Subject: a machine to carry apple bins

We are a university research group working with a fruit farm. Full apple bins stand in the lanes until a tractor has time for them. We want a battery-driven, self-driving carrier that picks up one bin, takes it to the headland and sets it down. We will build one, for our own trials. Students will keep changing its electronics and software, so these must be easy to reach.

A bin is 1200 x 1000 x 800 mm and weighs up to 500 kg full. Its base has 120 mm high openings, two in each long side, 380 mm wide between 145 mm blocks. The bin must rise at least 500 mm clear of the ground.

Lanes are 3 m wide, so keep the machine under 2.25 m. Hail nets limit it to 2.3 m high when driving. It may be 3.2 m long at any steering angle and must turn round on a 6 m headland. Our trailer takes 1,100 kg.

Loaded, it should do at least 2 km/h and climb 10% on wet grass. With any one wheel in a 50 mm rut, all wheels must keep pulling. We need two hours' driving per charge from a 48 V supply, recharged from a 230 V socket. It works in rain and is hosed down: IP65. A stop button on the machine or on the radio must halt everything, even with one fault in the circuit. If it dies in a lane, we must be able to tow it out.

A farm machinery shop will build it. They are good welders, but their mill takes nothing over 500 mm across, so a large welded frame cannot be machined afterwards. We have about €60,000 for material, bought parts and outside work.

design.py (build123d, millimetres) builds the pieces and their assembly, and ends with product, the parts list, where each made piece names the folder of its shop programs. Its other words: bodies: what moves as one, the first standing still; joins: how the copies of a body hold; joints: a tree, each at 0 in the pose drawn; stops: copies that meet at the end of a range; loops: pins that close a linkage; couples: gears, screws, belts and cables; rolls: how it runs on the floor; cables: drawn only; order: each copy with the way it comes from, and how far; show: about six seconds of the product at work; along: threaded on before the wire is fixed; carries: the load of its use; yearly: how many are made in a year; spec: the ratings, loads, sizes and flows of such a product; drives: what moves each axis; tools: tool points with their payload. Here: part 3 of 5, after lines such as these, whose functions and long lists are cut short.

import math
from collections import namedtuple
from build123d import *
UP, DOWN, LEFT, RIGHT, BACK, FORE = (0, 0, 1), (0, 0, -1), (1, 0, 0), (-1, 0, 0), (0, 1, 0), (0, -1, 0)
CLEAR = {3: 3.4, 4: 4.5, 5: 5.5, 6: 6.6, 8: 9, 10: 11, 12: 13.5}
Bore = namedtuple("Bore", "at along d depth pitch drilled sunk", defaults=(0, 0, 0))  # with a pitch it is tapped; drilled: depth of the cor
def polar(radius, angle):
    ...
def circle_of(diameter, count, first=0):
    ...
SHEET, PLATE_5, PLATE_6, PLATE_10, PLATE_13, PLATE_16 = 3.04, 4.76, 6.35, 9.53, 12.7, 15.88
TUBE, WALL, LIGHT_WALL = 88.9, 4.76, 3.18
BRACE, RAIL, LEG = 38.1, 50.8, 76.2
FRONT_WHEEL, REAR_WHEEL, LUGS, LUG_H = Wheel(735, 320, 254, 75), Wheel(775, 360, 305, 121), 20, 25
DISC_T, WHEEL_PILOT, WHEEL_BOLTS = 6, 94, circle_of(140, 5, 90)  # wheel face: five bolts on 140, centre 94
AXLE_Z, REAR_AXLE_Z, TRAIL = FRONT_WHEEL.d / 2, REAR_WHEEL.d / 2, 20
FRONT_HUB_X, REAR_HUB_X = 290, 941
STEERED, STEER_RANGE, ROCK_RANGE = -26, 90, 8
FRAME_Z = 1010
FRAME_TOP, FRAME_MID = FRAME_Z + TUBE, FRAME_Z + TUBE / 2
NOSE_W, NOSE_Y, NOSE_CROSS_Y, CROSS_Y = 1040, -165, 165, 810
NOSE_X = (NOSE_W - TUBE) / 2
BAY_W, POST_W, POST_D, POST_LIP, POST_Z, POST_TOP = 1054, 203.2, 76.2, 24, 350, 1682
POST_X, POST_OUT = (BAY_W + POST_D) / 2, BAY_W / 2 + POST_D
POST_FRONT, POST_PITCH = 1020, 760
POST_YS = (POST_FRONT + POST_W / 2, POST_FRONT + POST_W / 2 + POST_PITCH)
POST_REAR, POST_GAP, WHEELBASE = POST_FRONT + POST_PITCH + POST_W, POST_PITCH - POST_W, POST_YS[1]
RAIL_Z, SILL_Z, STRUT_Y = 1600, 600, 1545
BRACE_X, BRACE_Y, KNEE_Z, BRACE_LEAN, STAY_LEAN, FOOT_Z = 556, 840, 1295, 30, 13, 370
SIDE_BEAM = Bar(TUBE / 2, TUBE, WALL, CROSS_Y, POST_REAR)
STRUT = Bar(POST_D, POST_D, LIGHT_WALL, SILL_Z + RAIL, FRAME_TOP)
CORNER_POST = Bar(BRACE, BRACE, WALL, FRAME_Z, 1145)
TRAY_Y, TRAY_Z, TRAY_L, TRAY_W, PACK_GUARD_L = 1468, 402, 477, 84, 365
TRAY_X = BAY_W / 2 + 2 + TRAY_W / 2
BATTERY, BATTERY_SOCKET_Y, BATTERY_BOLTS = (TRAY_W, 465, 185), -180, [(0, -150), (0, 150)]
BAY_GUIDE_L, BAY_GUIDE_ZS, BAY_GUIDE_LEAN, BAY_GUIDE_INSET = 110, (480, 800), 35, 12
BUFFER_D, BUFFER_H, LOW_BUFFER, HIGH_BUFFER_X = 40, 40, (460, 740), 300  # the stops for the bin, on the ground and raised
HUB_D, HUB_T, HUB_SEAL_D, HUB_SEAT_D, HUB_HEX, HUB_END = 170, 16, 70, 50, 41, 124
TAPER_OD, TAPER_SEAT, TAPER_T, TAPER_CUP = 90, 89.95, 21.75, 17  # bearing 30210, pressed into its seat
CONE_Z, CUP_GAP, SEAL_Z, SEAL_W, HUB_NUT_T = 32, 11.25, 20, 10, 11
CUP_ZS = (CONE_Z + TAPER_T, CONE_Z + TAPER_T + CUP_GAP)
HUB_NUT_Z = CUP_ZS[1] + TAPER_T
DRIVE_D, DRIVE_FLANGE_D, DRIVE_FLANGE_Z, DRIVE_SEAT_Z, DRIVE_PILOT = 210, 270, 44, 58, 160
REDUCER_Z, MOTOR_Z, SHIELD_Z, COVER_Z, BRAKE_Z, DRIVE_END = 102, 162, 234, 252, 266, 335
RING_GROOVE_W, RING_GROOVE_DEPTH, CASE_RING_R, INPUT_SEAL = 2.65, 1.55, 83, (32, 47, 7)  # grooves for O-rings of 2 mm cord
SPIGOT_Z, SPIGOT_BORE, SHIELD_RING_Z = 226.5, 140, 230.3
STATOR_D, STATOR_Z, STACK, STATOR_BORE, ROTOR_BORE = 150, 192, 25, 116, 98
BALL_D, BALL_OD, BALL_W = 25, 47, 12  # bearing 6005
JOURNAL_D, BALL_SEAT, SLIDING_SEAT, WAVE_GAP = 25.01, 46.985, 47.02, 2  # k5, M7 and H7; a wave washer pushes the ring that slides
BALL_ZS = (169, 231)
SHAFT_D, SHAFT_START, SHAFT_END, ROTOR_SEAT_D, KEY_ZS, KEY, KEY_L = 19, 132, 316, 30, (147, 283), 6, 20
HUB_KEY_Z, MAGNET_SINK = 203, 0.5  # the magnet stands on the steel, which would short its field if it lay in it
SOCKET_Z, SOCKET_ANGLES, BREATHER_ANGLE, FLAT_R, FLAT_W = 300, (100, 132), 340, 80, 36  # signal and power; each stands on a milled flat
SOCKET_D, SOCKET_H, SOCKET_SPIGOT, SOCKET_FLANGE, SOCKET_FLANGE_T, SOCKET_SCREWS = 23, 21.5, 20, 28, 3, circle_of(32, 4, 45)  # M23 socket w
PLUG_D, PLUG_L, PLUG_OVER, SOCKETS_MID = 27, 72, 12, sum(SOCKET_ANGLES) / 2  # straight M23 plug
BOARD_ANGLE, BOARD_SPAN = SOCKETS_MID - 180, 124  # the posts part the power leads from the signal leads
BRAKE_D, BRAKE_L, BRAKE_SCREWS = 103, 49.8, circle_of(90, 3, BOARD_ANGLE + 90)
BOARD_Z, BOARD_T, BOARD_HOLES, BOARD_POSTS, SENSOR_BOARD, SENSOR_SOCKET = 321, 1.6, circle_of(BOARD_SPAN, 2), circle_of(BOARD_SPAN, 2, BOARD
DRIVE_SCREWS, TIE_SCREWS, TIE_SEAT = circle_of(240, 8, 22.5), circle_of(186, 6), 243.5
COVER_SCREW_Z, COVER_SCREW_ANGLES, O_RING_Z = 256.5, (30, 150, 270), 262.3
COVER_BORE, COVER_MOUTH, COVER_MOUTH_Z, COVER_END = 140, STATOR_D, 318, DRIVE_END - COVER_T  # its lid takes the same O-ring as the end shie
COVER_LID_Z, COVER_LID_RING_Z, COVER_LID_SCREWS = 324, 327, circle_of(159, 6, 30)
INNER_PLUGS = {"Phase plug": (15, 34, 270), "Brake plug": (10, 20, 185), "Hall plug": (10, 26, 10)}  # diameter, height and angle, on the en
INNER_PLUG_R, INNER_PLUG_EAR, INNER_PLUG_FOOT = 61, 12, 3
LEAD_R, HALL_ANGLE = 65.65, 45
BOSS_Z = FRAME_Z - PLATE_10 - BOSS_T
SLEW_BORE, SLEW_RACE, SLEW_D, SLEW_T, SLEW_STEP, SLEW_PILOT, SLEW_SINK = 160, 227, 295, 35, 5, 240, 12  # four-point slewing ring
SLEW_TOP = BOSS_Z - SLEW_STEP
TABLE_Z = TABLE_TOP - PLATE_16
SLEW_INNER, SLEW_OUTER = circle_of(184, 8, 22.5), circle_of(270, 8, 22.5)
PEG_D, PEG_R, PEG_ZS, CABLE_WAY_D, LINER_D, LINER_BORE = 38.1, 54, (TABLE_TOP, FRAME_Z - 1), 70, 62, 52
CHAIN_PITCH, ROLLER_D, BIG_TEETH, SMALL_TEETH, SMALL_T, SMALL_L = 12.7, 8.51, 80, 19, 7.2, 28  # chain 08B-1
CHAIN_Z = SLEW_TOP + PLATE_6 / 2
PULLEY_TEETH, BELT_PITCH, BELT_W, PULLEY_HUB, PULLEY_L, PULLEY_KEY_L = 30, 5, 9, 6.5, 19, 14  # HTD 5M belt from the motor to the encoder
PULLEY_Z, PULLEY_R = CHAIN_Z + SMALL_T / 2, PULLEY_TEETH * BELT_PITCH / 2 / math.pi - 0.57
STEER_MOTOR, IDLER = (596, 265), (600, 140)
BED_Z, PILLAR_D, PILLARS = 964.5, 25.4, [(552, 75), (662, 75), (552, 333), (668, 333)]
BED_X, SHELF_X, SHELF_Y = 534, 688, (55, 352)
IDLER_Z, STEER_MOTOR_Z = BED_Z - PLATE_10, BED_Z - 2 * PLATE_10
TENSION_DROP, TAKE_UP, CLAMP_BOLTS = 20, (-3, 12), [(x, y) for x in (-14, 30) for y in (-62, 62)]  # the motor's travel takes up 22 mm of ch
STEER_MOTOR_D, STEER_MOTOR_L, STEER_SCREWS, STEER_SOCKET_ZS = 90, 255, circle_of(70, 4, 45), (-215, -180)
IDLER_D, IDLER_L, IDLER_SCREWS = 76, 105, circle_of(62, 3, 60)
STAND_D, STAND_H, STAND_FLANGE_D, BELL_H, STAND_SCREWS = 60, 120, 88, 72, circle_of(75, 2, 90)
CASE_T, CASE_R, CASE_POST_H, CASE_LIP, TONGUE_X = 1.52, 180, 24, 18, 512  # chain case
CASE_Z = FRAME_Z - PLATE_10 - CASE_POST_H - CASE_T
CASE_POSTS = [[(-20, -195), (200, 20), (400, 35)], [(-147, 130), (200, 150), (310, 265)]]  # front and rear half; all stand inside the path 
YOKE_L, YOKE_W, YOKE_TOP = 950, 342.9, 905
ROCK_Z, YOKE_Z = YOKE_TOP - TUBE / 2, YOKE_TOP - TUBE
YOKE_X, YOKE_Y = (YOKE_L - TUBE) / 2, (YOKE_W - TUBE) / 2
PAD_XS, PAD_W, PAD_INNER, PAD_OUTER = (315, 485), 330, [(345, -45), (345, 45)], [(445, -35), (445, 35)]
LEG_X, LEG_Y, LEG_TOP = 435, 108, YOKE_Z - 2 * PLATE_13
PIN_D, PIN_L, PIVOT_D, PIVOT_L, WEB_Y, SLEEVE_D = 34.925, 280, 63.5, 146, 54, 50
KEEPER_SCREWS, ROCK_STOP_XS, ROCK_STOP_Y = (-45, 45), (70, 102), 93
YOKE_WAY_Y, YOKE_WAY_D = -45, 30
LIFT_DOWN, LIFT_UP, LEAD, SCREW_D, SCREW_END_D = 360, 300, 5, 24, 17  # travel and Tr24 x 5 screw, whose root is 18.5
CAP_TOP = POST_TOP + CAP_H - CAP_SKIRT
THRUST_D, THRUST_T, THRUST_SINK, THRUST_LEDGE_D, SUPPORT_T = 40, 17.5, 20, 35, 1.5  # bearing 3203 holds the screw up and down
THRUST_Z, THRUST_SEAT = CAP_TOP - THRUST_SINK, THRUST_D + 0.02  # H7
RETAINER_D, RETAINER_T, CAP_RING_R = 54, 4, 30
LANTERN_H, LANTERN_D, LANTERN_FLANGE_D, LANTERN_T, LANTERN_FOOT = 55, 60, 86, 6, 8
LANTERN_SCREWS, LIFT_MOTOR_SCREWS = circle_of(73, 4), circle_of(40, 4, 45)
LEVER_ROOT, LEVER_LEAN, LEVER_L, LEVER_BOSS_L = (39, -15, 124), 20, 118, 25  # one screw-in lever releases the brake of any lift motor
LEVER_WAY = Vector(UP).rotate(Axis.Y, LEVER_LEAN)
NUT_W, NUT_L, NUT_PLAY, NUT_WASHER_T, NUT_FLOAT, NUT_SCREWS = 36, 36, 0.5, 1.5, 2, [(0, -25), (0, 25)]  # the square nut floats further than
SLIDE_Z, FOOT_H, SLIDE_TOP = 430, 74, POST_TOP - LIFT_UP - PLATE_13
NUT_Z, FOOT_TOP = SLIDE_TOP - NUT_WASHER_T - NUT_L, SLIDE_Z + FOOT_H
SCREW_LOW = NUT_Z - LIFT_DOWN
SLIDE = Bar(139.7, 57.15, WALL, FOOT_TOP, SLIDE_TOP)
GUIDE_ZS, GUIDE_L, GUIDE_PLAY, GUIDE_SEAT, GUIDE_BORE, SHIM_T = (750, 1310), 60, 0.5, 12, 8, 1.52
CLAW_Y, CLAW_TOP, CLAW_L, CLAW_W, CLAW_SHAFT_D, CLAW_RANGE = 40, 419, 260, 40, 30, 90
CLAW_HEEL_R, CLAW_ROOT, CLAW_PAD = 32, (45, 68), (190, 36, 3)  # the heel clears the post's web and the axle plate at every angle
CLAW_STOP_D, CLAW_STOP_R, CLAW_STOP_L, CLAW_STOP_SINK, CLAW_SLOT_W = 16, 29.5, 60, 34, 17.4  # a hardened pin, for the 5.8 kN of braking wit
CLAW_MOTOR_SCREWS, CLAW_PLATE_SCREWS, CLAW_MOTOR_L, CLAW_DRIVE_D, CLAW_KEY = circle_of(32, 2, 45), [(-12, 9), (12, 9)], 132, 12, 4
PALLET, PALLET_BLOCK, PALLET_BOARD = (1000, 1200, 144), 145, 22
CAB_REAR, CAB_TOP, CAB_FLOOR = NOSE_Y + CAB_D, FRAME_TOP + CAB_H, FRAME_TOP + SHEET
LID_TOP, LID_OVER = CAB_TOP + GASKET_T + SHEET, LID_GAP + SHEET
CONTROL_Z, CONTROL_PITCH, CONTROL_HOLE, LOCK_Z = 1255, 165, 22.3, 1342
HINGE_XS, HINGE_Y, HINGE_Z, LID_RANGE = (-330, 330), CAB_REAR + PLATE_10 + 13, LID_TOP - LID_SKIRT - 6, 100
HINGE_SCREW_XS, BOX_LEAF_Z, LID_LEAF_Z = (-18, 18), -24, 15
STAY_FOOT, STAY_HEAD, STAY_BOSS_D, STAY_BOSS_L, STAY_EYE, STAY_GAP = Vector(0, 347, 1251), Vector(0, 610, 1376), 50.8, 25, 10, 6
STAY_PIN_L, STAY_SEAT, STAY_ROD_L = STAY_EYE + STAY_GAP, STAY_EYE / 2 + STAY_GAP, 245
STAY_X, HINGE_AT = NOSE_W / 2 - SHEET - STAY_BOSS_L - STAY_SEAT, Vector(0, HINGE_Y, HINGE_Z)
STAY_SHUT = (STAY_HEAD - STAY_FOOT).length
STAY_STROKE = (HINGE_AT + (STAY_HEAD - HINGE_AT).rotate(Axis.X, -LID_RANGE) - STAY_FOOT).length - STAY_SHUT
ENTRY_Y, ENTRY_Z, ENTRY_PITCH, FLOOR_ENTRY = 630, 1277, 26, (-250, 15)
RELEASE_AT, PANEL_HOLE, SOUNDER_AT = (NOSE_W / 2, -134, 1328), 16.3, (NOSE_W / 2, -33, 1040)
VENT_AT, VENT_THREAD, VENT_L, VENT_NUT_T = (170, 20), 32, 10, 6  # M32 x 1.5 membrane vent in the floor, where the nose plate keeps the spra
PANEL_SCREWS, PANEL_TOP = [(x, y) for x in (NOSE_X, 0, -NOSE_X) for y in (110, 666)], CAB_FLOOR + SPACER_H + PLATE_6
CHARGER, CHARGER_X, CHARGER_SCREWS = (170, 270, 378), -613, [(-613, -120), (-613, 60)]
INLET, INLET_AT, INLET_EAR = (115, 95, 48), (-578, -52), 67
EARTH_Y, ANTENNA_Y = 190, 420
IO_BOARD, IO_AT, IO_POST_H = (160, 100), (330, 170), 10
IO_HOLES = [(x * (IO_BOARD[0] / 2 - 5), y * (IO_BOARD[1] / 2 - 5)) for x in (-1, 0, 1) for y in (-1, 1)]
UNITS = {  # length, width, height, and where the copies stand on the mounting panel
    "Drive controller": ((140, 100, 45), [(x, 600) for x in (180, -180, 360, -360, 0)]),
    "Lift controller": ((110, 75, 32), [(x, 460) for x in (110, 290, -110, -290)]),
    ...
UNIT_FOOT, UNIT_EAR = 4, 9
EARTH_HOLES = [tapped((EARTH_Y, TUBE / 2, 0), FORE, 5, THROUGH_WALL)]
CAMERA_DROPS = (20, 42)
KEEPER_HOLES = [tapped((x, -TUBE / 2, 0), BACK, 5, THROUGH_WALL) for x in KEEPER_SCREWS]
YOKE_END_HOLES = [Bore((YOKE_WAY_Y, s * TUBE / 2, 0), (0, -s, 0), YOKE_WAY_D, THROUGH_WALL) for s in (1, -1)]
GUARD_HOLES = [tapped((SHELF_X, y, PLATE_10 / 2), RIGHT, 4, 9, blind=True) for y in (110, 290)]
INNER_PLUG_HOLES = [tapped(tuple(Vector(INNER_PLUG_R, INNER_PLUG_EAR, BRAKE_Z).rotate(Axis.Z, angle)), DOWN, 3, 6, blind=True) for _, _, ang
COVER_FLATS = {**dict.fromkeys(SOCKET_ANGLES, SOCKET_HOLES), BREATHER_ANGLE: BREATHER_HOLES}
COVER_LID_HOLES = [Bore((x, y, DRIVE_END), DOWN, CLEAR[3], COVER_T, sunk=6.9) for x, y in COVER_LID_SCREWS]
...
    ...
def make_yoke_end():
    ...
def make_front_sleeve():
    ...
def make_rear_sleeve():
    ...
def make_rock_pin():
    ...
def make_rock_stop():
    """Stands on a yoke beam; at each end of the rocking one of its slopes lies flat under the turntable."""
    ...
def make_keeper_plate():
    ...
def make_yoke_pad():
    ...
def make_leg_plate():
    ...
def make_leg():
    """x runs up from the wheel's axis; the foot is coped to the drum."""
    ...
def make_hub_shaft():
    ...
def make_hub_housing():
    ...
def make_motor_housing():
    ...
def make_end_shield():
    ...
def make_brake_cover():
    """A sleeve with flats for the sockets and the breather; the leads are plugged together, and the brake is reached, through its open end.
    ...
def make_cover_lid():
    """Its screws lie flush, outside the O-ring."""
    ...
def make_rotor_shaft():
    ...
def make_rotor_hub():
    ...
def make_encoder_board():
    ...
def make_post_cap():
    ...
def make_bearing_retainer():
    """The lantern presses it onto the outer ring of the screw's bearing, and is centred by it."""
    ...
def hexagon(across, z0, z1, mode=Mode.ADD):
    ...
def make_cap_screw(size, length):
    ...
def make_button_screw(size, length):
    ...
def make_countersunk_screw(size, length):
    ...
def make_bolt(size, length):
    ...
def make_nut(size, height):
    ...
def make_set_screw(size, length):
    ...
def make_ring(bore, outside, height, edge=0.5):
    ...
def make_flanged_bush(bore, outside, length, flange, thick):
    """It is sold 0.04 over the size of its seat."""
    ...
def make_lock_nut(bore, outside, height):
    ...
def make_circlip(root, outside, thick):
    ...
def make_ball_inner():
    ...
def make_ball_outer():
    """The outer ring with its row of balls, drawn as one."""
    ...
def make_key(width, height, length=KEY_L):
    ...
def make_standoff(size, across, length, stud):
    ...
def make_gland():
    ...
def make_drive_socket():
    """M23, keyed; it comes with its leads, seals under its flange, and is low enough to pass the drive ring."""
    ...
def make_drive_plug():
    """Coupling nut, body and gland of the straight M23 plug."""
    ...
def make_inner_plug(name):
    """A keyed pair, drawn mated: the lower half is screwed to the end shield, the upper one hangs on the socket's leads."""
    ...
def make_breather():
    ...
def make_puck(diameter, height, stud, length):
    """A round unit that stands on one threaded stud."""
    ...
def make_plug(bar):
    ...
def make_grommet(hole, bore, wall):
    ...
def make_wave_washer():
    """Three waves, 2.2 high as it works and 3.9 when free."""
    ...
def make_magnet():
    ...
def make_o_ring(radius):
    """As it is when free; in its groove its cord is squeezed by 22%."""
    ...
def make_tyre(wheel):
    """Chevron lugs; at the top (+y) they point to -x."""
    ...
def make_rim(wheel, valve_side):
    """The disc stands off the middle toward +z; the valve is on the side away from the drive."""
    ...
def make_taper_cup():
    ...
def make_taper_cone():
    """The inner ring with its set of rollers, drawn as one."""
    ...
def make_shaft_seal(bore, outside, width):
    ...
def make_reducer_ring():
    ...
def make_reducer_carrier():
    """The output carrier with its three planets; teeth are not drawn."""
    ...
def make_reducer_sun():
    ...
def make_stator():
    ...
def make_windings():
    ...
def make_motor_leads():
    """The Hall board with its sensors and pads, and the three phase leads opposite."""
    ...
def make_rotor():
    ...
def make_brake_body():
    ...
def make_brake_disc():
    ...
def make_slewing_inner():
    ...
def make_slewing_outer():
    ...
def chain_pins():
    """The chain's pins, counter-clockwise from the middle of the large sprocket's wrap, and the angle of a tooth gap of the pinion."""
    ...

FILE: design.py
def make_chain():
    pins = chain_pins()[0]
    outward = [(b - a).normalized().rotate(Axis.Z, -90) * 5.4 for a, b in zip(pins[-1:] + pins, pins[1:] + pins[:1])]
    with BuildPart() as chain:
        for z in (-7.25, 3.9):  # the inner and outer plates of each side are drawn as one band
            with BuildSketch(Plane.XY.offset(z)):
                Polygon(*[p + n for p, n in zip(pins, outward)], align=None)
                Polygon(*[p - n for p, n in zip(pins, outward)], align=None, mode=Mode.SUBTRACT)
            extrude(amount=3.35, dir=UP)
        rod(ROLLER_D, -3.9, 3.9, [(p.X, p.Y) for p in pins])
    return chain.part


def make_small_sprocket():
    with BuildPart() as sprocket:
        extrude(sprocket_outline(SMALL_TEETH), SMALL_T / 2, both=True)
        rod(60, 0, SMALL_L - SMALL_T / 2)
        rod(BALL_D, -SMALL_L, SMALL_L, mode=Mode.SUBTRACT)
        block(-4, 4, 0, 15.8, -SMALL_L, SMALL_L, Mode.SUBTRACT)
        stub(6, 20, (30, 0, 14), RIGHT, Mode.SUBTRACT)
    return sprocket.part


def make_encoder_pulley():
    with BuildPart() as pulley:
        rod(2 * PULLEY_R, PULLEY_HUB + 1, PULLEY_L - 1)
        with PolarLocations(PULLEY_R - 0.6, PULLEY_TEETH):
            Cylinder(1.55, 2 * PULLEY_L, mode=Mode.SUBTRACT)
        for z in (PULLEY_HUB, PULLEY_L - 1):  # flanges
            rod(51, z, z + 1)
        rod(42, 0, PULLEY_HUB)
        rod(BALL_D, 0, PULLEY_L, mode=Mode.SUBTRACT)
        block(-4, 4, 0, 15.8, 0, PULLEY_L, Mode.SUBTRACT)
        stub(4, 10, (21, 0, PULLEY_HUB / 2), RIGHT, Mode.SUBTRACT)
    return pulley.part


def make_encoder_belt():
    """Its teeth are left out"""
    with BuildPart() as belt:
        with BuildSketch():
            SlotCenterToCenter(math.dist(IDLER, STEER_MOTOR), 2 * PULLEY_R + 3.5)
            SlotCenterToCenter(math.dist(IDLER, STEER_MOTOR), 2 * PULLEY_R, mode=Mode.SUBTRACT)
        extrude(amount=BELT_W / 2, both=True)
    return belt.part


def make_steering_motor():
    with BuildPart() as motor:
        revolve(half_section([(12.6, 3), (20, 3), (20, 0), (STEER_MOTOR_D / 2, 0, 1), (STEER_MOTOR_D / 2, -110), (43, -110), (43, -114), (STEER_MOTOR_D / 2, -114), (STEER_MOTOR_D / 2, -STEER_MOTOR_L, 6),
                              (0, -STEER_MOTOR_L), (0, -20), (12.6, -20)]), Axis.Z)
        rod(8, -16, 0, STEER_SCREWS, Mode.SUBTRACT)
        for z in STEER_SOCKET_ZS:
            stub(22, 22, (40, 0, z), LEFT)
    return motor.part


def make_steering_motor_shaft():
    seat = PULLEY_Z - STEER_MOTOR_Z
    with BuildPart() as shaft:
        rod(BALL_D, -19.9, seat + PULLEY_L)
        block(-4, 4, 0, 15.5, seat - SMALL_L + 2, seat + PULLEY_L - 2)
    return shaft.part


def make_encoder_bell():
    with BuildPart() as bell:
        revolve(half_section([(15, -16), (19.95, -16, 0.5), (19.95, 0), (24, 0), (24, BELL_H), (15, BELL_H)]), Axis.Z)
        stub(12, 20, (-10, 0, BELL_H - 12), RIGHT, Mode.SUBTRACT)  # window for the coupling's screw
    return bell.part


def make_encoder():
    with BuildPart() as encoder:
        revolve(half_section([(29, BELL_H, 1), (29, BELL_H + 58, 2), (0, BELL_H + 58), (0, BELL_H + 10), (5.1, BELL_H + 10), (5.1, BELL_H)]), Axis.Z)
        stub(15, 24, (*polar(26, 45), BELL_H + 44), (1, 1, 0))  # M12 socket
    return encoder.part


def make_encoder_shaft():
    with BuildPart() as shaft:
        rod(10, BELL_H - 20, BELL_H + 9.9)
    return shaft.part


def make_long_coupling():
    length = FRAME_Z + PLATE_10 + STAND_H + BELL_H - 3 - (IDLER_Z + 60)
    return turned([(5, 0), (12.5, 0, 1), (12.5, 28), (8, 28), (8, length - 28), (12.5, length - 28), (12.5, length, 1), (5, length), (5, length - 20), (0, length - 20), (0, 20), (5, 20)])


# Units of the lift
def flat_shaft(diameter, flat, z0, z1, mode=Mode.ADD):
    with BuildSketch(Plane.XY.offset(z0)) as face:
        Circle(diameter / 2)
        with Locations((-flat, 0)):
            Rectangle(diameter, diameter, mode=Mode.SUBTRACT)
    extrude(face.sketch, z1 - z0, mode=mode)


def make_lead_screw():
    """The journal and its M17 x 1 thread lie inside the root of the screw; the lower end is tapped for the stop."""
    shoulder, end = THRUST_Z - SUPPORT_T, SCREW_END_D / 2
    with BuildPart() as screw:
        revolve(half_section([(0, SCREW_LOW), (SCREW_D / 2, SCREW_LOW, 1), (SCREW_D / 2, shoulder), (end, shoulder), (end, CAP_TOP + 12, 0.8), (0, CAP_TOP + 12)]), Axis.Z)
        flat_shaft(12, 11, CAP_TOP + 12, CAP_TOP + 28)
        rod(10, SCREW_LOW, SCREW_LOW + 22, mode=Mode.SUBTRACT)
    return screw.part


def make_lead_nut():
    with BuildPart() as nut:
        block(-NUT_W / 2, NUT_W / 2, -NUT_W / 2, NUT_W / 2, NUT_Z, NUT_Z + NUT_L)
        chamfer(nut.edges().filter_by(Axis.Z), 1)
        rod(SCREW_D + 0.1, NUT_Z, NUT_Z + NUT_L, mode=Mode.SUBTRACT)
    return nut.part


def make_screw_bearing_inner():
    bore, middle = SCREW_END_D / 2, THRUST_T / 2
    return turned([(bore, 0, 0.3), (12, 0), (12, middle - 4), (11, middle - 2), (11, middle + 2), (12, middle + 4), (12, THRUST_T), (bore, THRUST_T, 0.3)])


def make_screw_bearing_outer():
    """The outer ring with its two rows of balls and its seals, drawn as one."""
    outside, middle = THRUST_D / 2, THRUST_T / 2
    return turned([(12.05, 0.5), (17, 0.5), (17, 0), (outside, 0, 0.5), (outside, THRUST_T, 0.5), (17, THRUST_T), (17, THRUST_T - 0.5), (12.05, THRUST_T - 0.5),
                   (12.05, middle + 4), (11.05, middle + 2), (11.05, middle - 2), (12.05, middle - 4)])


def make_coupling():
    with BuildPart() as coupling:
        rod(28, 0, 34)
        flat_shaft(12, 11, 0, 16, Mode.SUBTRACT)
        flat_shaft(12, 11, 18, 34, Mode.SUBTRACT)
    return coupling.part


def make_lift_motor():
    with BuildPart() as motor:
        with BuildSketch(Plane.XY.offset(70)):
            RectangleRounded(62, 62, 14)
        extrude(amount=150)
        rod(52, 0, 70)
        rod(32, -3, 0)
        stub(18, 40, (12, 22, 165), (0.45, 0.55, 0.7))  # plug for power, brake and encoder
        stub(14, LEVER_BOSS_L, LEVER_ROOT, -LEVER_WAY)
        stub(6, 10, LEVER_ROOT, -LEVER_WAY, Mode.SUBTRACT)
        rod(12.2, -3, 15, mode=Mode.SUBTRACT)
        rod(5, 0, 10, LIFT_MOTOR_SCREWS, Mode.SUBTRACT)
    return motor.part


def make_brake_lever():
    return turned([(0, -8), (3, -8, 0.6), (3, 0), (7, 0), (9, LEVER_L, 2), (0, LEVER_L)])


def make_lift_motor_shaft():
    with BuildPart() as shaft:
        rod(12, -25, 14.9)
        block(-8, -5, -6, 6, -25, -8, Mode.SUBTRACT)
    return shaft.part


def make_claw_motor():
    bore = CLAW_DRIVE_D / 2 + 0.1
    with BuildPart() as motor:
        revolve(half_section([(bore, -2.5), (12.5, -2.5), (12.5, 0), (21, 0), (21, 50), (20.9, 50), (20.9, 117), (19, 117), (19, CLAW_MOTOR_L, 1), (0, CLAW_MOTOR_L), (0, 10), (bore, 10)]), Axis.Z)
        rod(4, 0, 8, circle_of(32, 4, 45), Mode.SUBTRACT)
    return motor.part


def make_claw_motor_shaft():
    with BuildPart() as shaft:
        rod(CLAW_DRIVE_D, -29, 9.9)
        block(0, CLAW_DRIVE_D / 2 + 1.5, 0.02 - CLAW_KEY / 2, CLAW_KEY / 2 - 0.02, -27, -11)
    return shaft.part


def make_limit_switch():
    with BuildPart() as switch:
        rod(12, -PLATE_5 - 1.5, 42)
        hexagon(17, 0, 4)
    return switch.part


def make_pallet(length):
    width, _, height = PALLET
    rows = (0, (length - PALLET_BLOCK) / 2, length - PALLET_BLOCK)
    with BuildPart() as pallet:
        for x in (-width / 2, -PALLET_BLOCK / 2, width / 2 - PALLET_BLOCK):
            for y in rows:
                block(x, x + PALLET_BLOCK, y, y + PALLET_BLOCK, 0, height - 2 * PALLET_BOARD)
        for y in rows:
            block(-width / 2, width / 2, y, y + PALLET_BLOCK, height - 2 * PALLET_BOARD, height - PALLET_BOARD)
        for k in range(7):
            x = -width / 2 + k * (width - 112) / 6
            block(x, x + 112, 0, length, height - PALLET_BOARD, height)
    return pallet.part


# Electrical units and cabinet fittings; panel parts stand on z = 0 with y up
def make_battery():
    """It is tapped above and below; the right one lies upside down, so that both sockets are ahead of the tyres."""
    width, length, height = BATTERY
    with BuildPart() as battery:
        Box(width, length, height)
        fillet(battery.edges().filter_by(Axis.X), 8)
        block(-width / 2, 25 - width / 2, -60, 60, -18, 18, Mode.SUBTRACT)  # grip; the pack comes out into the bay
        stub(34, 18, (width / 2, BATTERY_SOCKET_Y, 0), LEFT)  # keyed touch-safe socket
        for s in (1, -1):
            rod(8, s * height / 2, s * (height / 2 - 16), BATTERY_BOLTS, Mode.SUBTRACT)
    return battery.part


def make_charger():
    width, depth, height = CHARGER
    with BuildPart() as charger:
        block(-width / 2, width / 2, 0, depth, 0, height)
        chamfer(charger.edges().filter_by(Axis.Y).group_by(Axis.X)[0], 22)
        for y in range(40, depth - 30, 28):  # cooling ribs
            block(-width / 2, 10 - width / 2, y, y + 14, 40, height - 40, Mode.SUBTRACT)
        extrude(folded([(0, 120), (-32, 120), (-32, 275), (0, 275)], 9, Plane.YZ.offset(22)), 11, both=True)  # handle
        stub(24, 25, (0, depth, 60), BACK)  # gland of the mains lead
        rod(8, 0, 16, [(0, y - NOSE_Y) for _, y in CHARGER_SCREWS], Mode.SUBTRACT)
    return charger.part


def make_mains_inlet():
    with BuildPart() as inlet:
        with BuildSketch():
            RectangleRounded(*INLET[:2], 16)
        extrude(amount=INLET[2])
        fillet(inlet.edges().group_by(Axis.Z)[-1], 12)
        block(-INLET_EAR - 7, INLET_EAR + 7, -10, 10, 0, 3)
        rod(CLEAR[5], 0, 3, [(-INLET_EAR, 0), (INLET_EAR, 0)], Mode.SUBTRACT)
    return inlet.part


def make_isolator():
    with BuildPart() as isolator:
        block(-100, 100, -25, 25, 0, 4)
        with BuildSketch():
            with Locations((0, 30)):
                RectangleRounded(140, 120, 25)
        extrude(amount=70)
        rod(56, 70, 80, [(0, 40)])
        block(-36, 36, 32, 48, 80, 98)  # handle
        rod(CLEAR[5], 0, 4, [(-85, 0), (85, 0)], Mode.SUBTRACT)
    return isolator.part


def make_junction_box():
    with BuildPart() as box:
        with BuildSketch():
            with Locations((0, -78)):
                RectangleRounded(72, 128, 8)
        extrude(amount=58)
        block(-30, 30, -16, 10, 0, 3)
        rod(CLEAR[5], 0, 3, [(-18, 0), (18, 0)], Mode.SUBTRACT)
    return box.part


def make_camera():
    with BuildPart() as camera:
        block(-18, 18, 0, 40, -40, 14)
        fillet(camera.edges().filter_by(Axis.Z), 4)
        block(-12, 12, -52, 2, 0, 3)
        rod(24, 14, 24, [(0, 20)])
        rod(18, 22, 24, [(0, 20)], Mode.SUBTRACT)
        rod(CLEAR[5], 0, 3, [(0, -z) for z in CAMERA_DROPS], Mode.SUBTRACT)
    return camera.part


def make_antenna():
    """On the lid, which is its ground plane, it has the open sky above it."""
    return make_puck(70, 24, 16, 12)


def make_entry_plate(columns, rows):
    """The seals that grip each cable, and the plugs of the spare ways, are left out"""
    ear = columns * ENTRY_PITCH / 2 + 10
    with BuildPart() as plate:
        with BuildSketch():
            RectangleRounded(2 * ear + 18, rows * ENTRY_PITCH + 20, 8)
            with GridLocations(ENTRY_PITCH, ENTRY_PITCH, columns, rows):
                Circle(6.5, mode=Mode.SUBTRACT)
        extrude(amount=12)
        rod(CLEAR[5], 0, 12, [(-ear, 0), (ear, 0)], Mode.SUBTRACT)
    return plate.part


def make_unit(name):
    length, width, height = UNITS[name][0]
    with BuildPart() as unit:
        block(-length / 2, length / 2, -width / 2, width / 2, 0, height)
        block(-length / 2 - 2 * UNIT_EAR, length / 2 + 2 * UNIT_EAR, -width / 3, width / 3, 0, UNIT_FOOT)
        block(6 - length / 2, length / 2 - 6, 4 - width / 2, 20 - width / 2, height, height + 10)  # plugs
        if "controller" in name or name in ("Computer", "Converter"):
            for y in range(28, width - 4, 10):  # fins
                block(-length / 2, length / 2, y - width / 2, y + 5 - width / 2, height - 8, height, Mode.SUBTRACT)
        rod(CLEAR[5], 0, UNIT_FOOT, [(s * (length / 2 + UNIT_EAR), 0) for s in (-1, 1)], Mode.SUBTRACT)
    return unit.part


def make_stop_barrel():
    return turned([(0, -16), (11, -16), (11, 0), (15, 0), (15, 11, 1), (11.3, 11), (11.3, 4), (0, 4)])


def make_contact_block():
    with BuildPart() as contacts:
        rod(29, -18, -SHEET)
        block(-15, 15, -20, 20, -50, -18)
        rod(22, -17, 0, mode=Mode.SUBTRACT)
    return contacts.part


def make_button():
    return turned([(0, -16), (11, -16), (11, 0), (15, 0), (15, 11, 1), (11.5, 11), (11.5, 9), (11, 9), (11, 13, 1), (0, 13)])


def make_selector():
    with BuildPart() as selector:
        block(-4, 4, -13, 30, 13, 27)
        fillet(selector.edges().filter_by(Axis.Z), 3)
        revolve(half_section([(0, -16), (11, -16), (11, 0), (15, 0), (15, 11, 1), (11, 11), (11, 13), (0, 13)]), Axis.Z)
    return selector.part


def make_stop_head():
    return turned([(0, 4), (11.25, 4), (11.25, 20), (20, 22), (20, 39, 5), (0, 39)])


def make_stop_collar():
    return turned([(15, 0), (30, 0), (30, 1.5), (15, 1.5)])


def make_lock_body():
    with BuildPart() as lock:
        with BuildSketch():
            RectangleRounded(62, 56, 5)
        extrude(amount=6)
        rod(22, -15, 0)
        rod(12.1, -15, 6, mode=Mode.SUBTRACT)
    return lock.part


def make_lock_nut_ring():
    with BuildPart() as nut:
        hexagon(27, -SHEET - 5, -SHEET)
        rod(22, -15, 0, mode=Mode.SUBTRACT)
    return nut.part


def make_lock_plug():
    with BuildPart() as plug:
        rod(12, -15.1, 6.05)
        block(-4, 4, -4, 4, -21, -15.1)
        rod(26, 6.05, 9)
        block(-28, 28, -3, 3, 9, 22)
    return plug.part


def make_lock_cam():
    with BuildPart() as cam:
        rod(20, -21, -15.1)
        block(-6, 6, 0, 35, -21, -18)
        rod(8, -34, -21, [(0, 30)])
        block(-4, 4, -4, 4, -21, -15.1, Mode.SUBTRACT)
    return cam.part


def make_hinge_box_leaf():
    """The pin lies along x."""
    wall = CAB_REAR + PLATE_10 - HINGE_Y
    with BuildPart() as leaf:
        block(-30, 30, wall, wall + 4, -34, -7)
        for x in (-30, 12):
            stub(10, 18, (x, 0, 0), LEFT)
            extrude(outline([(wall, -14), (wall + 4, -14), (3, -3), (-3, 3), (wall, -7)], Plane.YZ.offset(x)), 18, dir=LEFT)
        stub(5, 60, (-30, 0, 0), LEFT)
        drill([Bore((x, wall, BOX_LEAF_Z), BACK, CLEAR[5], 4) for x in HINGE_SCREW_XS])
    return leaf.part


def make_hinge_lid_leaf():
    wall = CAB_REAR + LID_OVER + PLATE_10 - HINGE_Y
    with BuildPart() as leaf:
        block(-28, 28, wall, -4, 6, 24)
        block(-11.8, 11.8, wall, -2, 0, 7)
        stub(10, 23.6, (-11.8, 0, 0), LEFT)
        stub(5.1, 24, (-12, 0, 0), LEFT, Mode.SUBTRACT)
        drill([Bore((x, wall, LID_LEAF_Z), BACK, CLEAR[5], 4) for x in HINGE_SCREW_XS])
    return leaf.part


def make_stay_case():
    """The tube of the gas spring, along x, with its eye at the lid; the rod's guide stops the piston."""
    half, guide = STAY_EYE / 2 - 0.2, STAY_ROD_L - 10 - STAY_STROKE
    with BuildPart() as case:
        stub(18, STAY_SHUT - guide - 8, (guide - 10, 0, 0), LEFT)
        block(STAY_SHUT - 19, STAY_SHUT, -5, 5, -half, half)
        rod(14, -half, half, [(STAY_SHUT, 0)])
        stub(15, STAY_ROD_L + 10 - guide, (guide, 0, 0), LEFT, Mode.SUBTRACT)
        stub(8.1, 10, (guide - 10, 0, 0), LEFT, Mode.SUBTRACT)
        rod(6.1, -half, half, [(STAY_SHUT, 0)], Mode.SUBTRACT)
    return case.part


def make_stay_bar():
    half = STAY_EYE / 2 - 0.2
    with BuildPart() as bar:
        rod(14, -half, half)
        stub(8, STAY_ROD_L, (0, 0, 0), LEFT)
        stub(14.9, 10, (STAY_ROD_L - 10, 0, 0), LEFT)
        rod(6.1, -half, half, mode=Mode.SUBTRACT)
    return bar.part


# Where the copies stand. Wheels: front left, front right, rear left, rear right; posts: left front, left rear, right front, right rear
def facing(at, z_dir, x_dir=None):
    return Location(Plane(at, x_dir=x_dir, z_dir=z_dir))


def laid(at, x_dir, y_dir):
    return facing(at, Vector(x_dir).cross(Vector(y_dir)), x_dir)


def on_panel(at, outward):
    """For a part that stands on an upright face, with its y up."""
    return facing(at, outward, Vector(UP).cross(Vector(outward)))


def seated(holes, lift=0):
    """Screws in these holes, with their heads so far off the holes' mouths."""
    return [facing(Vector(h.at) - Vector(h.along) * lift, -Vector(h.along)) for h in holes]


def each(frames, *places):
    return [frame * place for frame in frames for place in places]


def at_height(z, places=((0, 0),), flip=False):
    return [Pos(x, y, z) * Rot(180 * flip, 0, 0) for x, y in places]


SIDES = (1, -1)
STEER = Rot(0, 0, STEERED)
ENDS = [STEER, STEER * Rot(0, 0, 180)]
LEG_ENDS = [STEER * Pos(0, TRAIL) * Rot(0, 0, turn) for turn in (0, 180)]
DRIVES = [*each(LEG_ENDS, on_panel((FRONT_HUB_X, 0, AXLE_Z), LEFT)),
          *[on_panel((s * REAR_HUB_X, WHEELBASE, REAR_AXLE_Z), (-s, 0, 0)) * Rot(0, 0, 90 + 90 * s - SOCKETS_MID) for s in SIDES]]  # the rear sockets point backward
MOTORS = each(DRIVES, Pos(0, 0, STATOR_Z) * Rot(0, 0, HALL_ANGLE))
SIGNAL_FLAT, POWER_FLAT, BREATHER_FLAT = [Rot(0, 0, angle) * facing((FLAT_R, 0, SOCKET_Z), LEFT, UP) for angle in COVER_FLATS]
SOCKET_SCREW_PLACES = each([SIGNAL_FLAT, POWER_FLAT], *at_height(SOCKET_FLANGE_T, SOCKET_SCREWS))
SENSOR_PLACE = Rot(0, 0, BOARD_ANGLE) * Pos(0, 0, BOARD_Z + BOARD_T) * Rot(180, 0, 0)
RIMS = [*each(DRIVES[:2], Pos(0, 0, -FRONT_WHEEL.offset)), *each(DRIVES[2:], Pos(0, 0, REAR_WHEEL.offset - DISC_T) * Rot(0, 180, 0))]
TYRES = [on_panel(rim.position, (*polar(1, STEERED * (k < 2)), 0)) for k, rim in enumerate(RIMS)]
POSTS = [Pos(s * POST_X, y) * Rot(0, 0, 90 - 90 * s) for s in SIDES for y in POST_YS]
SLIDES = [Pos(s * POST_X, y) for s in SIDES for y in POST_YS]
CLAWS = [Pos(s * POST_X, y + CLAW_Y) * Rot(0, 0, 90 - 90 * s) for s in SIDES for y in POST_YS]
CLAW_SWINGS = (-1, 1, 1, -1)  # each claw folds toward the middle of its side
BLADES = [claw * Pos(0, 0, CLAW_TOP - PLATE_16 / 2) * Rot(90 - 90 * s, 0, 0) * Pos(0, 0, -PLATE_16 / 2) for claw, s in zip(CLAWS, CLAW_SWINGS)]
CLAW_STOPS = [claw * Pos(0, s * CLAW_STOP_R, SLIDE_Z + CLAW_STOP_SINK - CLAW_STOP_L) for claw, s in zip(CLAWS, CLAW_SWINGS)]
CLAW_GUIDES = [on_panel((s * (BAY_W + PLATE_5) / 2 - PLATE_5 / 2, WHEELBASE - POST_W / 2 + POST_LIP, POST_Z), LEFT) for s in SIDES]
SLIDE_TUBE = laid((0, 0, 0), UP, BACK)
GUIDES = [facing((0, s * SLIDE.w / 2, z), (0, s, 0), LEFT) for z in GUIDE_ZS for s in SIDES]
PADS = each(each(SLIDES, *GUIDES), Pos(0, 0, SHIM_T))
CLAW_MOTOR_Z, LIFT_MOTOR_Z = FOOT_TOP + PLATE_6, CAP_TOP + LANTERN_H
LEVER = SLIDES[0] * Pos(0, 0, LIFT_MOTOR_Z) * facing(LEVER_ROOT, LEVER_WAY)
BAND_PLACE, NOSE_CROSS_PLACE, CROSS_PLACE = [Pos(0, y, FRAME_MID) for y in (NOSE_Y + TUBE / 2, NOSE_CROSS_Y, CROSS_Y + TUBE / 2)]
NOSE_LEFT_PLACE, NOSE_RIGHT_PLACE = [laid((s * NOSE_X, 0, FRAME_MID), BACK, RIGHT) for s in SIDES]
SIDE_BEAMS = [laid((s * (POST_OUT + TUBE / 4), 0, FRAME_MID), BACK, RIGHT) for s in SIDES]
CORNER_PLACE = laid(((NOSE_W + BRACE) / 2, NOSE_Y + BRACE / 2 + 6, 0), UP, BACK)
CAMERAS = [on_panel(((NOSE_W + BRACE) / 2, NOSE_Y + 6, CORNER_POST.end), FORE), on_panel((0, CROSS_Y + TUBE, FRAME_TOP), BACK)]
AXLE_PLATES = [on_panel((s * (POST_OUT + PLATE_13 / 2) - PLATE_13 / 2, WHEELBASE, REAR_AXLE_Z), LEFT) for s in SIDES]
TRAYS = [Pos(s * TRAY_X, TRAY_Y, TRAY_Z) for s in SIDES]
BATTERIES = [tray * Pos(0, 0, SHEET + BATTERY[2] / 2) * Rot(0, 90 - 90 * s, 0) for tray, s in zip(TRAYS, SIDES)]
PACK_GUARDS = [on_panel((s * (TRAY_X + TRAY_W / 2), TRAY_Y + (TRAY_L - PACK_GUARD_L) / 2, (TRAY_Z + SILL_Z) / 2), (s, 0, 0)) for s in SIDES]
BAY_GUIDES = [laid((s * (BAY_W / 2 + BAY_GUIDE_INSET), POST_REAR, sum(BAY_GUIDE_ZS) / 2), (*polar(1, 90 - s * BAY_GUIDE_LEAN), 0), (0, 0, -s)) for s in SIDES]
BUFFERS = [on_panel((s * x, CROSS_Y + TUBE, z), BACK) for x, z in (LOW_BUFFER, (HIGH_BUFFER_X, FRAME_MID)) for s in SIDES]
BUFFER_LUGS = [BUFFERS[0] * Pos(0, 0, -PLATE_13), BUFFERS[1] * Rot(0, 180, 0)]
CABINET_VENT = Pos(*VENT_AT, FRAME_TOP) * Rot(180, 0, 0)
INLET_PLACE, ANTENNA, RELEASE = Pos(*INLET_AT, FRAME_Z - PLATE_6) * Rot(180, 0, 0), Pos(0, ANTENNA_Y, LID_TOP), on_panel(RELEASE_AT, LEFT)
FRONT_BEAM, REAR_BEAM = each(ENDS, Pos(0, -YOKE_Y, ROCK_Z))
YOKE_ENDS = each(ENDS, laid((YOKE_X, 0, ROCK_Z), BACK, RIGHT))
PIVOT = STEER * facing((0, 0, ROCK_Z), BACK, LEFT)
PINION_PLACE, IDLER_PLACE = Pos(*STEER_MOTOR) * Rot(0, 0, chain_pins()[1] + 180), Pos(*IDLER, IDLER_Z)
PINION = PINION_PLACE * Pos(0, 0, CHAIN_Z) * Rot(0, 180, 0)
PULLEYS = [IDLER_PLACE * Pos(0, 0, IDLER_COLLAR), PINION_PLACE * Pos(0, 0, PULLEY_Z)]
BELT = facing((Vector(*IDLER) + Vector(*STEER_MOTOR)) / 2 + (0, 0, PULLEY_Z + (PULLEY_HUB + PULLEY_L) / 2), UP, Vector(*STEER_MOTOR) - Vector(*IDLER))
CLAMPS = each([Pos(*STEER_MOTOR)], *at_height(STEER_MOTOR_Z, CLAMP_BOLTS, flip=True))
BALL_BEARINGS = [*each(DRIVES, *[Pos(0, 0, z) for z in BALL_ZS]), *[Pos(*IDLER, IDLER_Z + z) for z in (-BALL_W, 8 - IDLER_L)]]
STAND = Pos(*IDLER, FRAME_Z + PLATE_10)
CONTROLS = [on_panel((k * CONTROL_PITCH, NOSE_Y, CONTROL_Z), FORE) for k in range(-2, 3)]
LOCK = on_panel((0, NOSE_Y, LOCK_Z), FORE)
HINGES = [Pos(x, HINGE_Y, HINGE_Z) for x in HINGE_XS]
ENTRIES = [on_panel((s * NOSE_W / 2, ENTRY_Y, ENTRY_Z), (s, 0, 0)) for s in SIDES]
ENTRY_HOLES = side_entry_holes(1) + side_entry_holes(-1) + FLOOR_ENTRY_HOLES
HINGE_PADS = [on_panel((x, y, HINGE_Z + z), BACK) for y, z in ((CAB_REAR, BOX_LEAF_Z), (CAB_REAR + LID_OVER, LID_LEAF_Z)) for x in HINGE_XS]
STAYS = [facing(STAY_FOOT + (s * STAY_X, 0, 0), (s, 0, 0), STAY_HEAD - STAY_FOOT) for s in SIDES]
STAY_PINS = [*each(STAYS, facing((0, 0, STAY_SEAT), DOWN)), *each(STAYS, Pos(STAY_SHUT, 0, -STAY_SEAT))]
TENSION = on_panel((BED_X, STEER_MOTOR[1], IDLER_Z), LEFT)
EARTH = NOSE_RIGHT_PLACE * facing(EARTH_HOLES[0].at, BACK, RIGHT)
IO_POSTS = [(IO_AT[0] + x, IO_AT[1] + y) for x, y in IO_HOLES]
PALLET_Z = CLAW_TOP + CLAW_PAD[2] - PALLET[2] + PALLET_BOARD

if __name__ == "__main__":
    def copies(piece, places):
        return [place * piece for place in places]

    def units(name):
        return copies(make_unit(name), at_height(PANEL_TOP, UNITS[name][1]))

    def inner_plugs(name):
        return copies(make_inner_plug(name), each(DRIVES, Rot(0, 0, INNER_PLUGS[name][2]) * Pos(INNER_PLUG_R, 0, BRAKE_Z)))

    assembly = Compound(children=[
        BAND_PLACE * make_front_band(),  # Front band-1
        NOSE_LEFT_PLACE * make_nose_side_left(),  # Nose side left-1
        NOSE_RIGHT_PLACE * make_nose_side_right(),  # Nose side right-1
        NOSE_CROSS_PLACE * make_nose_cross(),  # Nose cross-1
        CROSS_PLACE * make_cross_beam(),  # Cross beam-1
        *copies(make_side_beam(), SIDE_BEAMS),  # Side beam
        *copies(make_post(), POSTS),  # Post
        *copies(make_claw_guide(), CLAW_GUIDES),  # Claw guide
        *copies(make_top_rail(), [laid((s * POST_X, POST_FRONT + POST_W, RAIL_Z), BACK, RIGHT) for s in SIDES]),  # Top rail
        *copies(make_sill(), [laid((s * POST_X, POST_FRONT + POST_W, SILL_Z + RAIL / 2), BACK, RIGHT) for s in SIDES]),  # Sill
        *copies(make_strut(), [laid((s * POST_X, STRUT_Y, 0), UP, BACK) for s in SIDES]),  # Strut
        *copies(make_knee(), [laid((s * BRACE_X, BRACE_Y, 0), UP, BACK) for s in SIDES]),  # Knee
        *copies(make_upper_brace(), [Pos(s * BRACE_X, BRACE_Y, KNEE_Z) * Rot(-BRACE_LEAN, 0, 0) * SLIDE_TUBE for s in SIDES]),  # Upper brace
        *copies(make_lower_brace(), [Pos(s * BRACE_X, BRACE_Y, FRAME_Z) * Rot(180 + STAY_LEAN, 0, 0) * SLIDE_TUBE for s in SIDES]),  # Lower brace
        *copies(make_brace_foot(), [Pos(s * BRACE_X, POST_FRONT, FOOT_Z - PLATE_10) for s in SIDES]),  # Brace foot
        *copies(make_buffer_lug(), BUFFER_LUGS),  # Buffer lug
        *copies(make_puck(BUFFER_D, BUFFER_H, 8, 12), BUFFERS),  # Bin buffer
        *copies(make_bay_guide(), BAY_GUIDES),  # Bay guide
        CORNER_PLACE * make_corner_post(),  # Corner post-1
        Pos(0, 0, FRAME_Z - PLATE_10) * make_nose_plate(),  # Nose plate-1
        on_panel((-PLATE_10 / 2, NOSE_Y, FRAME_Z), LEFT) * make_nose_gusset(),  # Nose gusset-1
        Pos(0, 0, BOSS_Z) * make_ring_boss(),  # Ring boss-1
        *copies(make_axle_plate(), AXLE_PLATES),  # Axle plate
        *copies(make_front_drum(), DRIVES[:2]),  # Front drum

        *copies(make_rear_drum(), each(DRIVES[2:], Rot(0, 0, SOCKETS_MID))),  # Rear drum
        *copies(make_drive_ring(), each(DRIVES, Pos(0, 0, DRIVE_SEAT_Z))),  # Drive ring
        *copies(make_battery_tray(), TRAYS),  # Battery tray
        *copies(make_pack_guard(), PACK_GUARDS),  # Pack guard
        Pos(0, 0, FRAME_Z - PLATE_6) * make_charger_shelf(),  # Charger shelf-1
        Pos(0, 0, FRAME_Z) * make_chain_guard(),  # Chain guard-1
        Pos(0, 0, FRAME_Z) * make_steering_shelf(),  # Steering shelf-1
        *copies(make_plug(SIDE_BEAM), each(SIDE_BEAMS, facing((CROSS_Y, 0, 0), RIGHT, BACK), facing((POST_REAR, 0, 0), LEFT, BACK))),  # Beam plug
        *copies(make_plug(STRUT), [Pos(s * POST_X, STRUT_Y, FRAME_TOP) for s in SIDES]),  # Strut plug

        Pos(0, 0, BOSS_Z) * make_slewing_inner(),  # Slewing inner ring-1
        STEER * Pos(0, 0, BOSS_Z) * make_slewing_outer(),  # Slewing outer ring-1
        *copies(make_cap_screw(10, 45), at_height(BOSS_Z - SLEW_T + SLEW_SINK, SLEW_INNER, flip=True)),  # Slewing screw
        STEER * Pos(0, 0, SLEW_TOP) * make_steering_sprocket(),  # Steering sprocket-1
        *copies(make_button_screw(10, 20), each([STEER], *at_height(SLEW_TOP + PLATE_6, SLEW_OUTER))),  # Sprocket screw
        STEER * Pos(0, 0, TABLE_Z) * make_turntable(),  # Turntable-1
        *copies(make_bolt(10, 30), each([STEER], *at_height(TABLE_Z, SLEW_OUTER, flip=True))),  # Turntable bolt
        STEER * Pos(0, PEG_R) * make_stop_peg(),  # Stop peg-1
        STEER * make_cable_liner(),  # Cable liner-1
        *copies(make_pivot_web(), each(ENDS, on_panel((0, -WEB_Y, ROCK_Z), FORE))),  # Pivot web
        PIVOT * make_pivot_tube(),  # Pivot tube-1
        *copies(make_flanged_bush(PIVOT_BUSH_BORE, PIVOT_BORE, 26, 47, 2), each(ENDS, facing((0, PIVOT_L / 2, ROCK_Z), BACK))),  # Pivot bush
        Pos(0, 0, IDLER_Z) * make_steering_bed(),  # Steering bed-1
        *copies(make_pillar(), at_height(BED_Z, PILLARS)),  # Pillar
        *copies(make_bolt(10, 25), at_height(FRAME_Z + PLATE_10, PILLARS)),  # Pillar bolt
        TENSION * make_tension_lug(),  # Tension lug-1
        TENSION * facing((0, -TENSION_DROP, 0), DOWN) * make_nut(10, 5),  # Tension nut-1
        TENSION * facing((0, -TENSION_DROP, STEER_MOTOR[0] - STEER_MOTOR_D / 2 - 40 - BED_X), DOWN) * make_bolt(10, 40),  # Tension bolt-1
        Pos(0, 0, FRAME_Z) * make_sprocket_guard(),  # Sprocket guard-1
        *copies(make_button_screw(4, 10), each([Pos(0, 0, FRAME_Z)], *seated(GUARD_HOLES, SHEET))),  # Guard screw
        *copies(make_standoff(5, 8, CASE_POST_H, 8), at_height(FRAME_Z - PLATE_10, sum(CASE_POSTS, []), flip=True)),  # Case post
        Pos(0, 0, CASE_Z) * make_chain_case_front(),  # Chain case front-1
        Pos(0, 0, CASE_Z) * make_chain_case_rear(),  # Chain case rear-1
        *copies(make_button_screw(5, 8), at_height(CASE_Z, sum(CASE_POSTS, []), flip=True)),  # Case screw
        Pos(*STEER_MOTOR, STEER_MOTOR_Z) * make_steering_motor_plate(),  # Steering motor plate-1
        *copies(make_ring(10.5, 20, 2, 0.05), CLAMPS),  # Clamp washer
        *copies(make_bolt(10, 20), each(CLAMPS, Pos(0, 0, 2))),  # Clamp bolt
        Pos(*STEER_MOTOR, STEER_MOTOR_Z) * make_steering_motor(),  # Steering motor-1
        PINION_PLACE * Pos(0, 0, STEER_MOTOR_Z) * make_steering_motor_shaft(),  # Steering motor shaft-1
        *copies(make_button_screw(8, 20), each([Pos(*STEER_MOTOR)], *at_height(IDLER_Z, STEER_SCREWS))),  # Steering motor screw
        IDLER_PLACE * make_idler_housing(),  # Idler housing-1
        *copies(make_button_screw(6, 20), each([Pos(*IDLER)], *at_height(BED_Z, IDLER_SCREWS))),  # Idler screw
        IDLER_PLACE * make_idler_shaft(),  # Idler shaft-1
        IDLER_PLACE * Pos(0, BALL_D / 2 - 4, IDLER_KEY_Z) * make_key(8, 7, PULLEY_KEY_L),  # Idler key-1
        IDLER_PLACE * Pos(0, 0, IDLER_GROOVE[2] - 1.2) * make_circlip(2 * IDLER_GROOVE[0], 30, 1.2),  # Idler circlip-1
        PINION * make_small_sprocket(),  # Small sprocket-1
        PINION * facing((BALL_D / 2 + 16, 0, 14), LEFT) * make_set_screw(6, 16),  # Sprocket set screw-1
        *copies(make_encoder_pulley(), PULLEYS),  # Encoder pulley
        *copies(make_set_screw(4, 8), each(PULLEYS, facing((BALL_D / 2 + 8, 0, PULLEY_HUB / 2), LEFT))),  # Pulley set screw
        BELT * make_encoder_belt(),  # Encoder belt-1
        Pos(0, 0, CHAIN_Z) * make_chain(),  # Chain-1
        STAND * make_encoder_stand(),  # Encoder stand-1
        *copies(make_cap_screw(5, 16), each([STAND], *at_height(6, STAND_SCREWS))),  # Stand screw
        STAND * facing((19.95 + 10, 0, STAND_H - 9), LEFT) * make_set_screw(5, 10),  # Encoder set screw-1
        Pos(*IDLER, IDLER_Z + 60) * make_long_coupling(),  # Encoder coupling-1
        STAND * Pos(0, 0, STAND_H) * make_encoder_bell(),  # Encoder bell-1
        STAND * Pos(0, 0, STAND_H) * make_encoder(),  # Steering encoder-1
        STAND * Pos(0, 0, STAND_H) * make_encoder_shaft(),  # Steering encoder shaft-1

        FRONT_BEAM * make_yoke_front_beam(),  # Yoke front beam-1
        REAR_BEAM * make_yoke_rear_beam(),  # Yoke rear beam-1
        *copies(make_yoke_end(), YOKE_ENDS),  # Yoke end
        *copies(make_grommet(YOKE_WAY_D, 24, WALL), each(YOKE_ENDS, *seated(YOKE_END_HOLES))),  # Yoke grommet
        STEER * facing((0, 0, ROCK_Z), FORE) * make_front_sleeve(),  # Front sleeve-1
        PIVOT * make_rear_sleeve(),  # Rear sleeve-1
        PIVOT * Pos(0, 0, PIN_END - PIN_L) * make_rock_pin(),  # Rock pin-1
        PIVOT * Pos(0, 0, YOKE_W / 2) * make_keeper_plate(),  # Keeper plate-1
        *copies(make_bolt(5, 12), each([REAR_BEAM], *seated(KEEPER_HOLES, PLATE_6))),  # Keeper bolt
        *copies(make_rock_stop(), each(ENDS, on_panel((0, -ROCK_STOP_Y, YOKE_TOP), FORE))),  # Rock stop
        *copies(make_yoke_pad(), each(LEG_ENDS, Pos(0, 0, YOKE_Z - PLATE_13))),  # Yoke pad
        *copies(make_leg_plate(), each(LEG_ENDS, Pos(0, 0, LEG_TOP))),  # Leg plate
        *copies(make_leg(), each(LEG_ENDS, *[laid((LEG_X, s * LEG_Y, AXLE_Z), UP, (0, s, 0)) for s in SIDES])),  # Leg
        *copies(make_bolt(12, 25), each(LEG_ENDS, *at_height(YOKE_Z, PAD_INNER), *at_height(LEG_TOP, PAD_OUTER, flip=True))),  # Leg bolt

        *copies(make_tyre(FRONT_WHEEL), TYRES[:2]),  # Front tyre
        *copies(make_rim(FRONT_WHEEL, -1), RIMS[:2]),  # Front rim
        *copies(make_tyre(REAR_WHEEL), TYRES[2:]),  # Rear tyre
        *copies(make_rim(REAR_WHEEL, 1), RIMS[2:]),  # Rear rim
        *copies(make_bolt(12, 20), each(DRIVES, *at_height(-DISC_T, WHEEL_BOLTS, flip=True))),  # Wheel bolt
        *copies(make_hub_shaft(), DRIVES),  # Hub shaft
        *copies(make_hub_housing(), DRIVES),  # Hub housing
        *copies(make_cap_screw(12, 30), each(DRIVES, *at_height(DRIVE_FLANGE_Z, DRIVE_SCREWS, flip=True))),  # Drive screw
        *copies(make_shaft_seal(HUB_SEAL_D, TAPER_OD, SEAL_W), each(DRIVES, Pos(0, 0, SEAL_Z))),  # Hub seal
        *copies(make_taper_cup(), each(DRIVES, *at_height(CUP_ZS[0], flip=True), *at_height(CUP_ZS[1]))),  # Hub bearing cup
        *copies(make_taper_cone(), each(DRIVES, *at_height(CUP_ZS[0], flip=True), *at_height(CUP_ZS[1]))),  # Hub bearing cone
        *copies(make_lock_nut(HUB_SEAT_D, 70, HUB_NUT_T), each(DRIVES, Pos(0, 0, HUB_NUT_Z))),  # Hub nut
        *copies(make_reducer_ring(), DRIVES),  # Reducer ring
        *copies(make_reducer_carrier(), DRIVES),  # Reducer carrier
        *copies(make_reducer_sun(), DRIVES),  # Reducer sun
        *copies(make_shaft_seal(*INPUT_SEAL), each(DRIVES, *at_height(MOTOR_Z + 3, flip=True))),  # Reducer seal
        *copies(make_o_ring(CASE_RING_R), each(DRIVES, Pos(0, 0, REDUCER_Z + RING_GROOVE_DEPTH / 2), Pos(0, 0, MOTOR_Z - RING_GROOVE_DEPTH / 2))),  # Case O-ring
        *copies(make_motor_housing(), DRIVES),  # Motor housing
        *copies(make_stator(), MOTORS),  # Stator
        *copies(make_windings(), MOTORS),  # Windings
        *copies(make_motor_leads(), MOTORS),  # Motor leads
        *copies(make_rotor(), MOTORS),  # Rotor
        *copies(make_rotor_hub(), each(DRIVES, Rot(0, 0, 90))),  # Rotor hub
        *copies(make_key(8, 7), each(DRIVES, Pos(0, ROTOR_SEAT_D / 2 - 4, HUB_KEY_Z))),  # Rotor hub key
        *copies(make_rotor_shaft(), DRIVES),  # Rotor shaft
        *copies(make_key(KEY, KEY), each(DRIVES, *[Pos(0, SHAFT_D / 2 - 3.5, z) for z in KEY_ZS])),  # Rotor key
        *copies(make_ball_inner(), BALL_BEARINGS),  # Ball bearing inner
        *copies(make_ball_outer(), BALL_BEARINGS),  # Ball bearing outer
        *copies(make_wave_washer(), each(DRIVES, Pos(0, 0, BALL_ZS[1] + BALL_W + WAVE_GAP - 2.2))),  # Wave washer
        *copies(make_end_shield(), DRIVES),  # End shield
        *copies(make_o_ring((STATOR_D - RING_GROOVE_DEPTH) / 2), each(DRIVES, Pos(0, 0, SHIELD_RING_Z))),  # Shield O-ring
        *copies(make_cap_screw(8, 160), each(DRIVES, *at_height(TIE_SEAT, TIE_SCREWS))),  # Tie screw
        *copies(make_brake_body(), each(DRIVES, Pos(0, 0, BRAKE_Z))),  # Brake
        *copies(make_brake_disc(), each(DRIVES, Pos(0, 0, BRAKE_Z))),  # Brake disc
        *copies(make_cap_screw(5, 60), each(DRIVES, *at_height(BRAKE_Z + BRAKE_L, BRAKE_SCREWS))),  # Brake screw
        *copies(make_magnet(), each(DRIVES, Pos(0, 0, SHAFT_END - MAGNET_SINK))),  # Encoder magnet
        *copies(make_standoff(4, 7, BOARD_Z - BRAKE_Z, 8), each(DRIVES, *at_height(BRAKE_Z, BOARD_POSTS))),  # Board post
        *copies(make_encoder_board(), each(DRIVES, SENSOR_PLACE)),  # Encoder board
        *copies(make_button_screw(4, 8), each(DRIVES, *at_height(BOARD_Z + BOARD_T, BOARD_POSTS))),  # Board screw
        *inner_plugs("Phase plug"),  # Phase plug
        *inner_plugs("Brake plug"),  # Brake plug
        *inner_plugs("Hall plug"),  # Hall plug
        *copies(make_cap_screw(3, 8), each(DRIVES, *seated(INNER_PLUG_HOLES, INNER_PLUG_FOOT))),  # Plug screw
        *copies(make_o_ring((DRIVE_PILOT - RING_GROOVE_DEPTH) / 2), each(DRIVES, Pos(0, 0, O_RING_Z))),  # Cover O-ring
        *copies(make_brake_cover(), DRIVES),  # Brake cover
        *copies(make_button_screw(4, 10), each(DRIVES, *seated(COVER_HOLES))),  # Cover screw
        *copies(make_drive_socket(), each(DRIVES, SIGNAL_FLAT)),  # Signal socket
        *copies(make_drive_socket(), each(DRIVES, POWER_FLAT)),  # Power socket
        *copies(make_cap_screw(3, 8), each(DRIVES, *SOCKET_SCREW_PLACES)),  # Socket screw
        *copies(make_breather(), each(DRIVES, BREATHER_FLAT)),  # Breather
        *copies(make_cover_lid(), DRIVES),  # Cover lid
        *copies(make_o_ring((COVER_MOUTH - RING_GROOVE_DEPTH) / 2), each(DRIVES, Pos(0, 0, COVER_LID_RING_Z))),  # Lid O-ring
        *copies(make_countersunk_screw(3, 10), each(DRIVES, *seated(COVER_LID_HOLES, -0.09))),  # Cover lid screw
        *copies(make_drive_plug(), each(DRIVES, SIGNAL_FLAT * Pos(0, 0, SOCKET_H - PLUG_OVER))),  # Signal plug
        *copies(make_drive_plug(), each(DRIVES, POWER_FLAT * Pos(0, 0, SOCKET_H - PLUG_OVER))),  # Power plug

        *copies(make_post_cap(), SLIDES),  # Post cap
        *copies(make_cap_screw(5, 12), each(SLIDES, *seated(CAP_SIDE_HOLES))),  # Cap screw
        *copies(make_gland(), each(SLIDES, *seated(CAP_TOP_HOLES[-1:]))),  # Gland
        *copies(make_ring(SCREW_END_D + 0.1, 24, SUPPORT_T, 0.05), each(SLIDES, Pos(0, 0, THRUST_Z - SUPPORT_T))),  # Support ring
        *copies(make_screw_bearing_inner(), each(SLIDES, Pos(0, 0, THRUST_Z))),  # Screw bearing inner
        *copies(make_screw_bearing_outer(), each(SLIDES, Pos(0, 0, THRUST_Z))),  # Screw bearing outer
        *copies(make_lock_nut(SCREW_END_D, 28, 7), each(SLIDES, Pos(0, 0, THRUST_Z + THRUST_T))),  # Screw nut
        *copies(make_bearing_retainer(), each(SLIDES, Pos(0, 0, CAP_TOP))),  # Bearing retainer
        *copies(make_o_ring(CAP_RING_R), each(SLIDES, Pos(0, 0, CAP_TOP - RING_GROOVE_DEPTH / 2))),  # Lantern O-ring
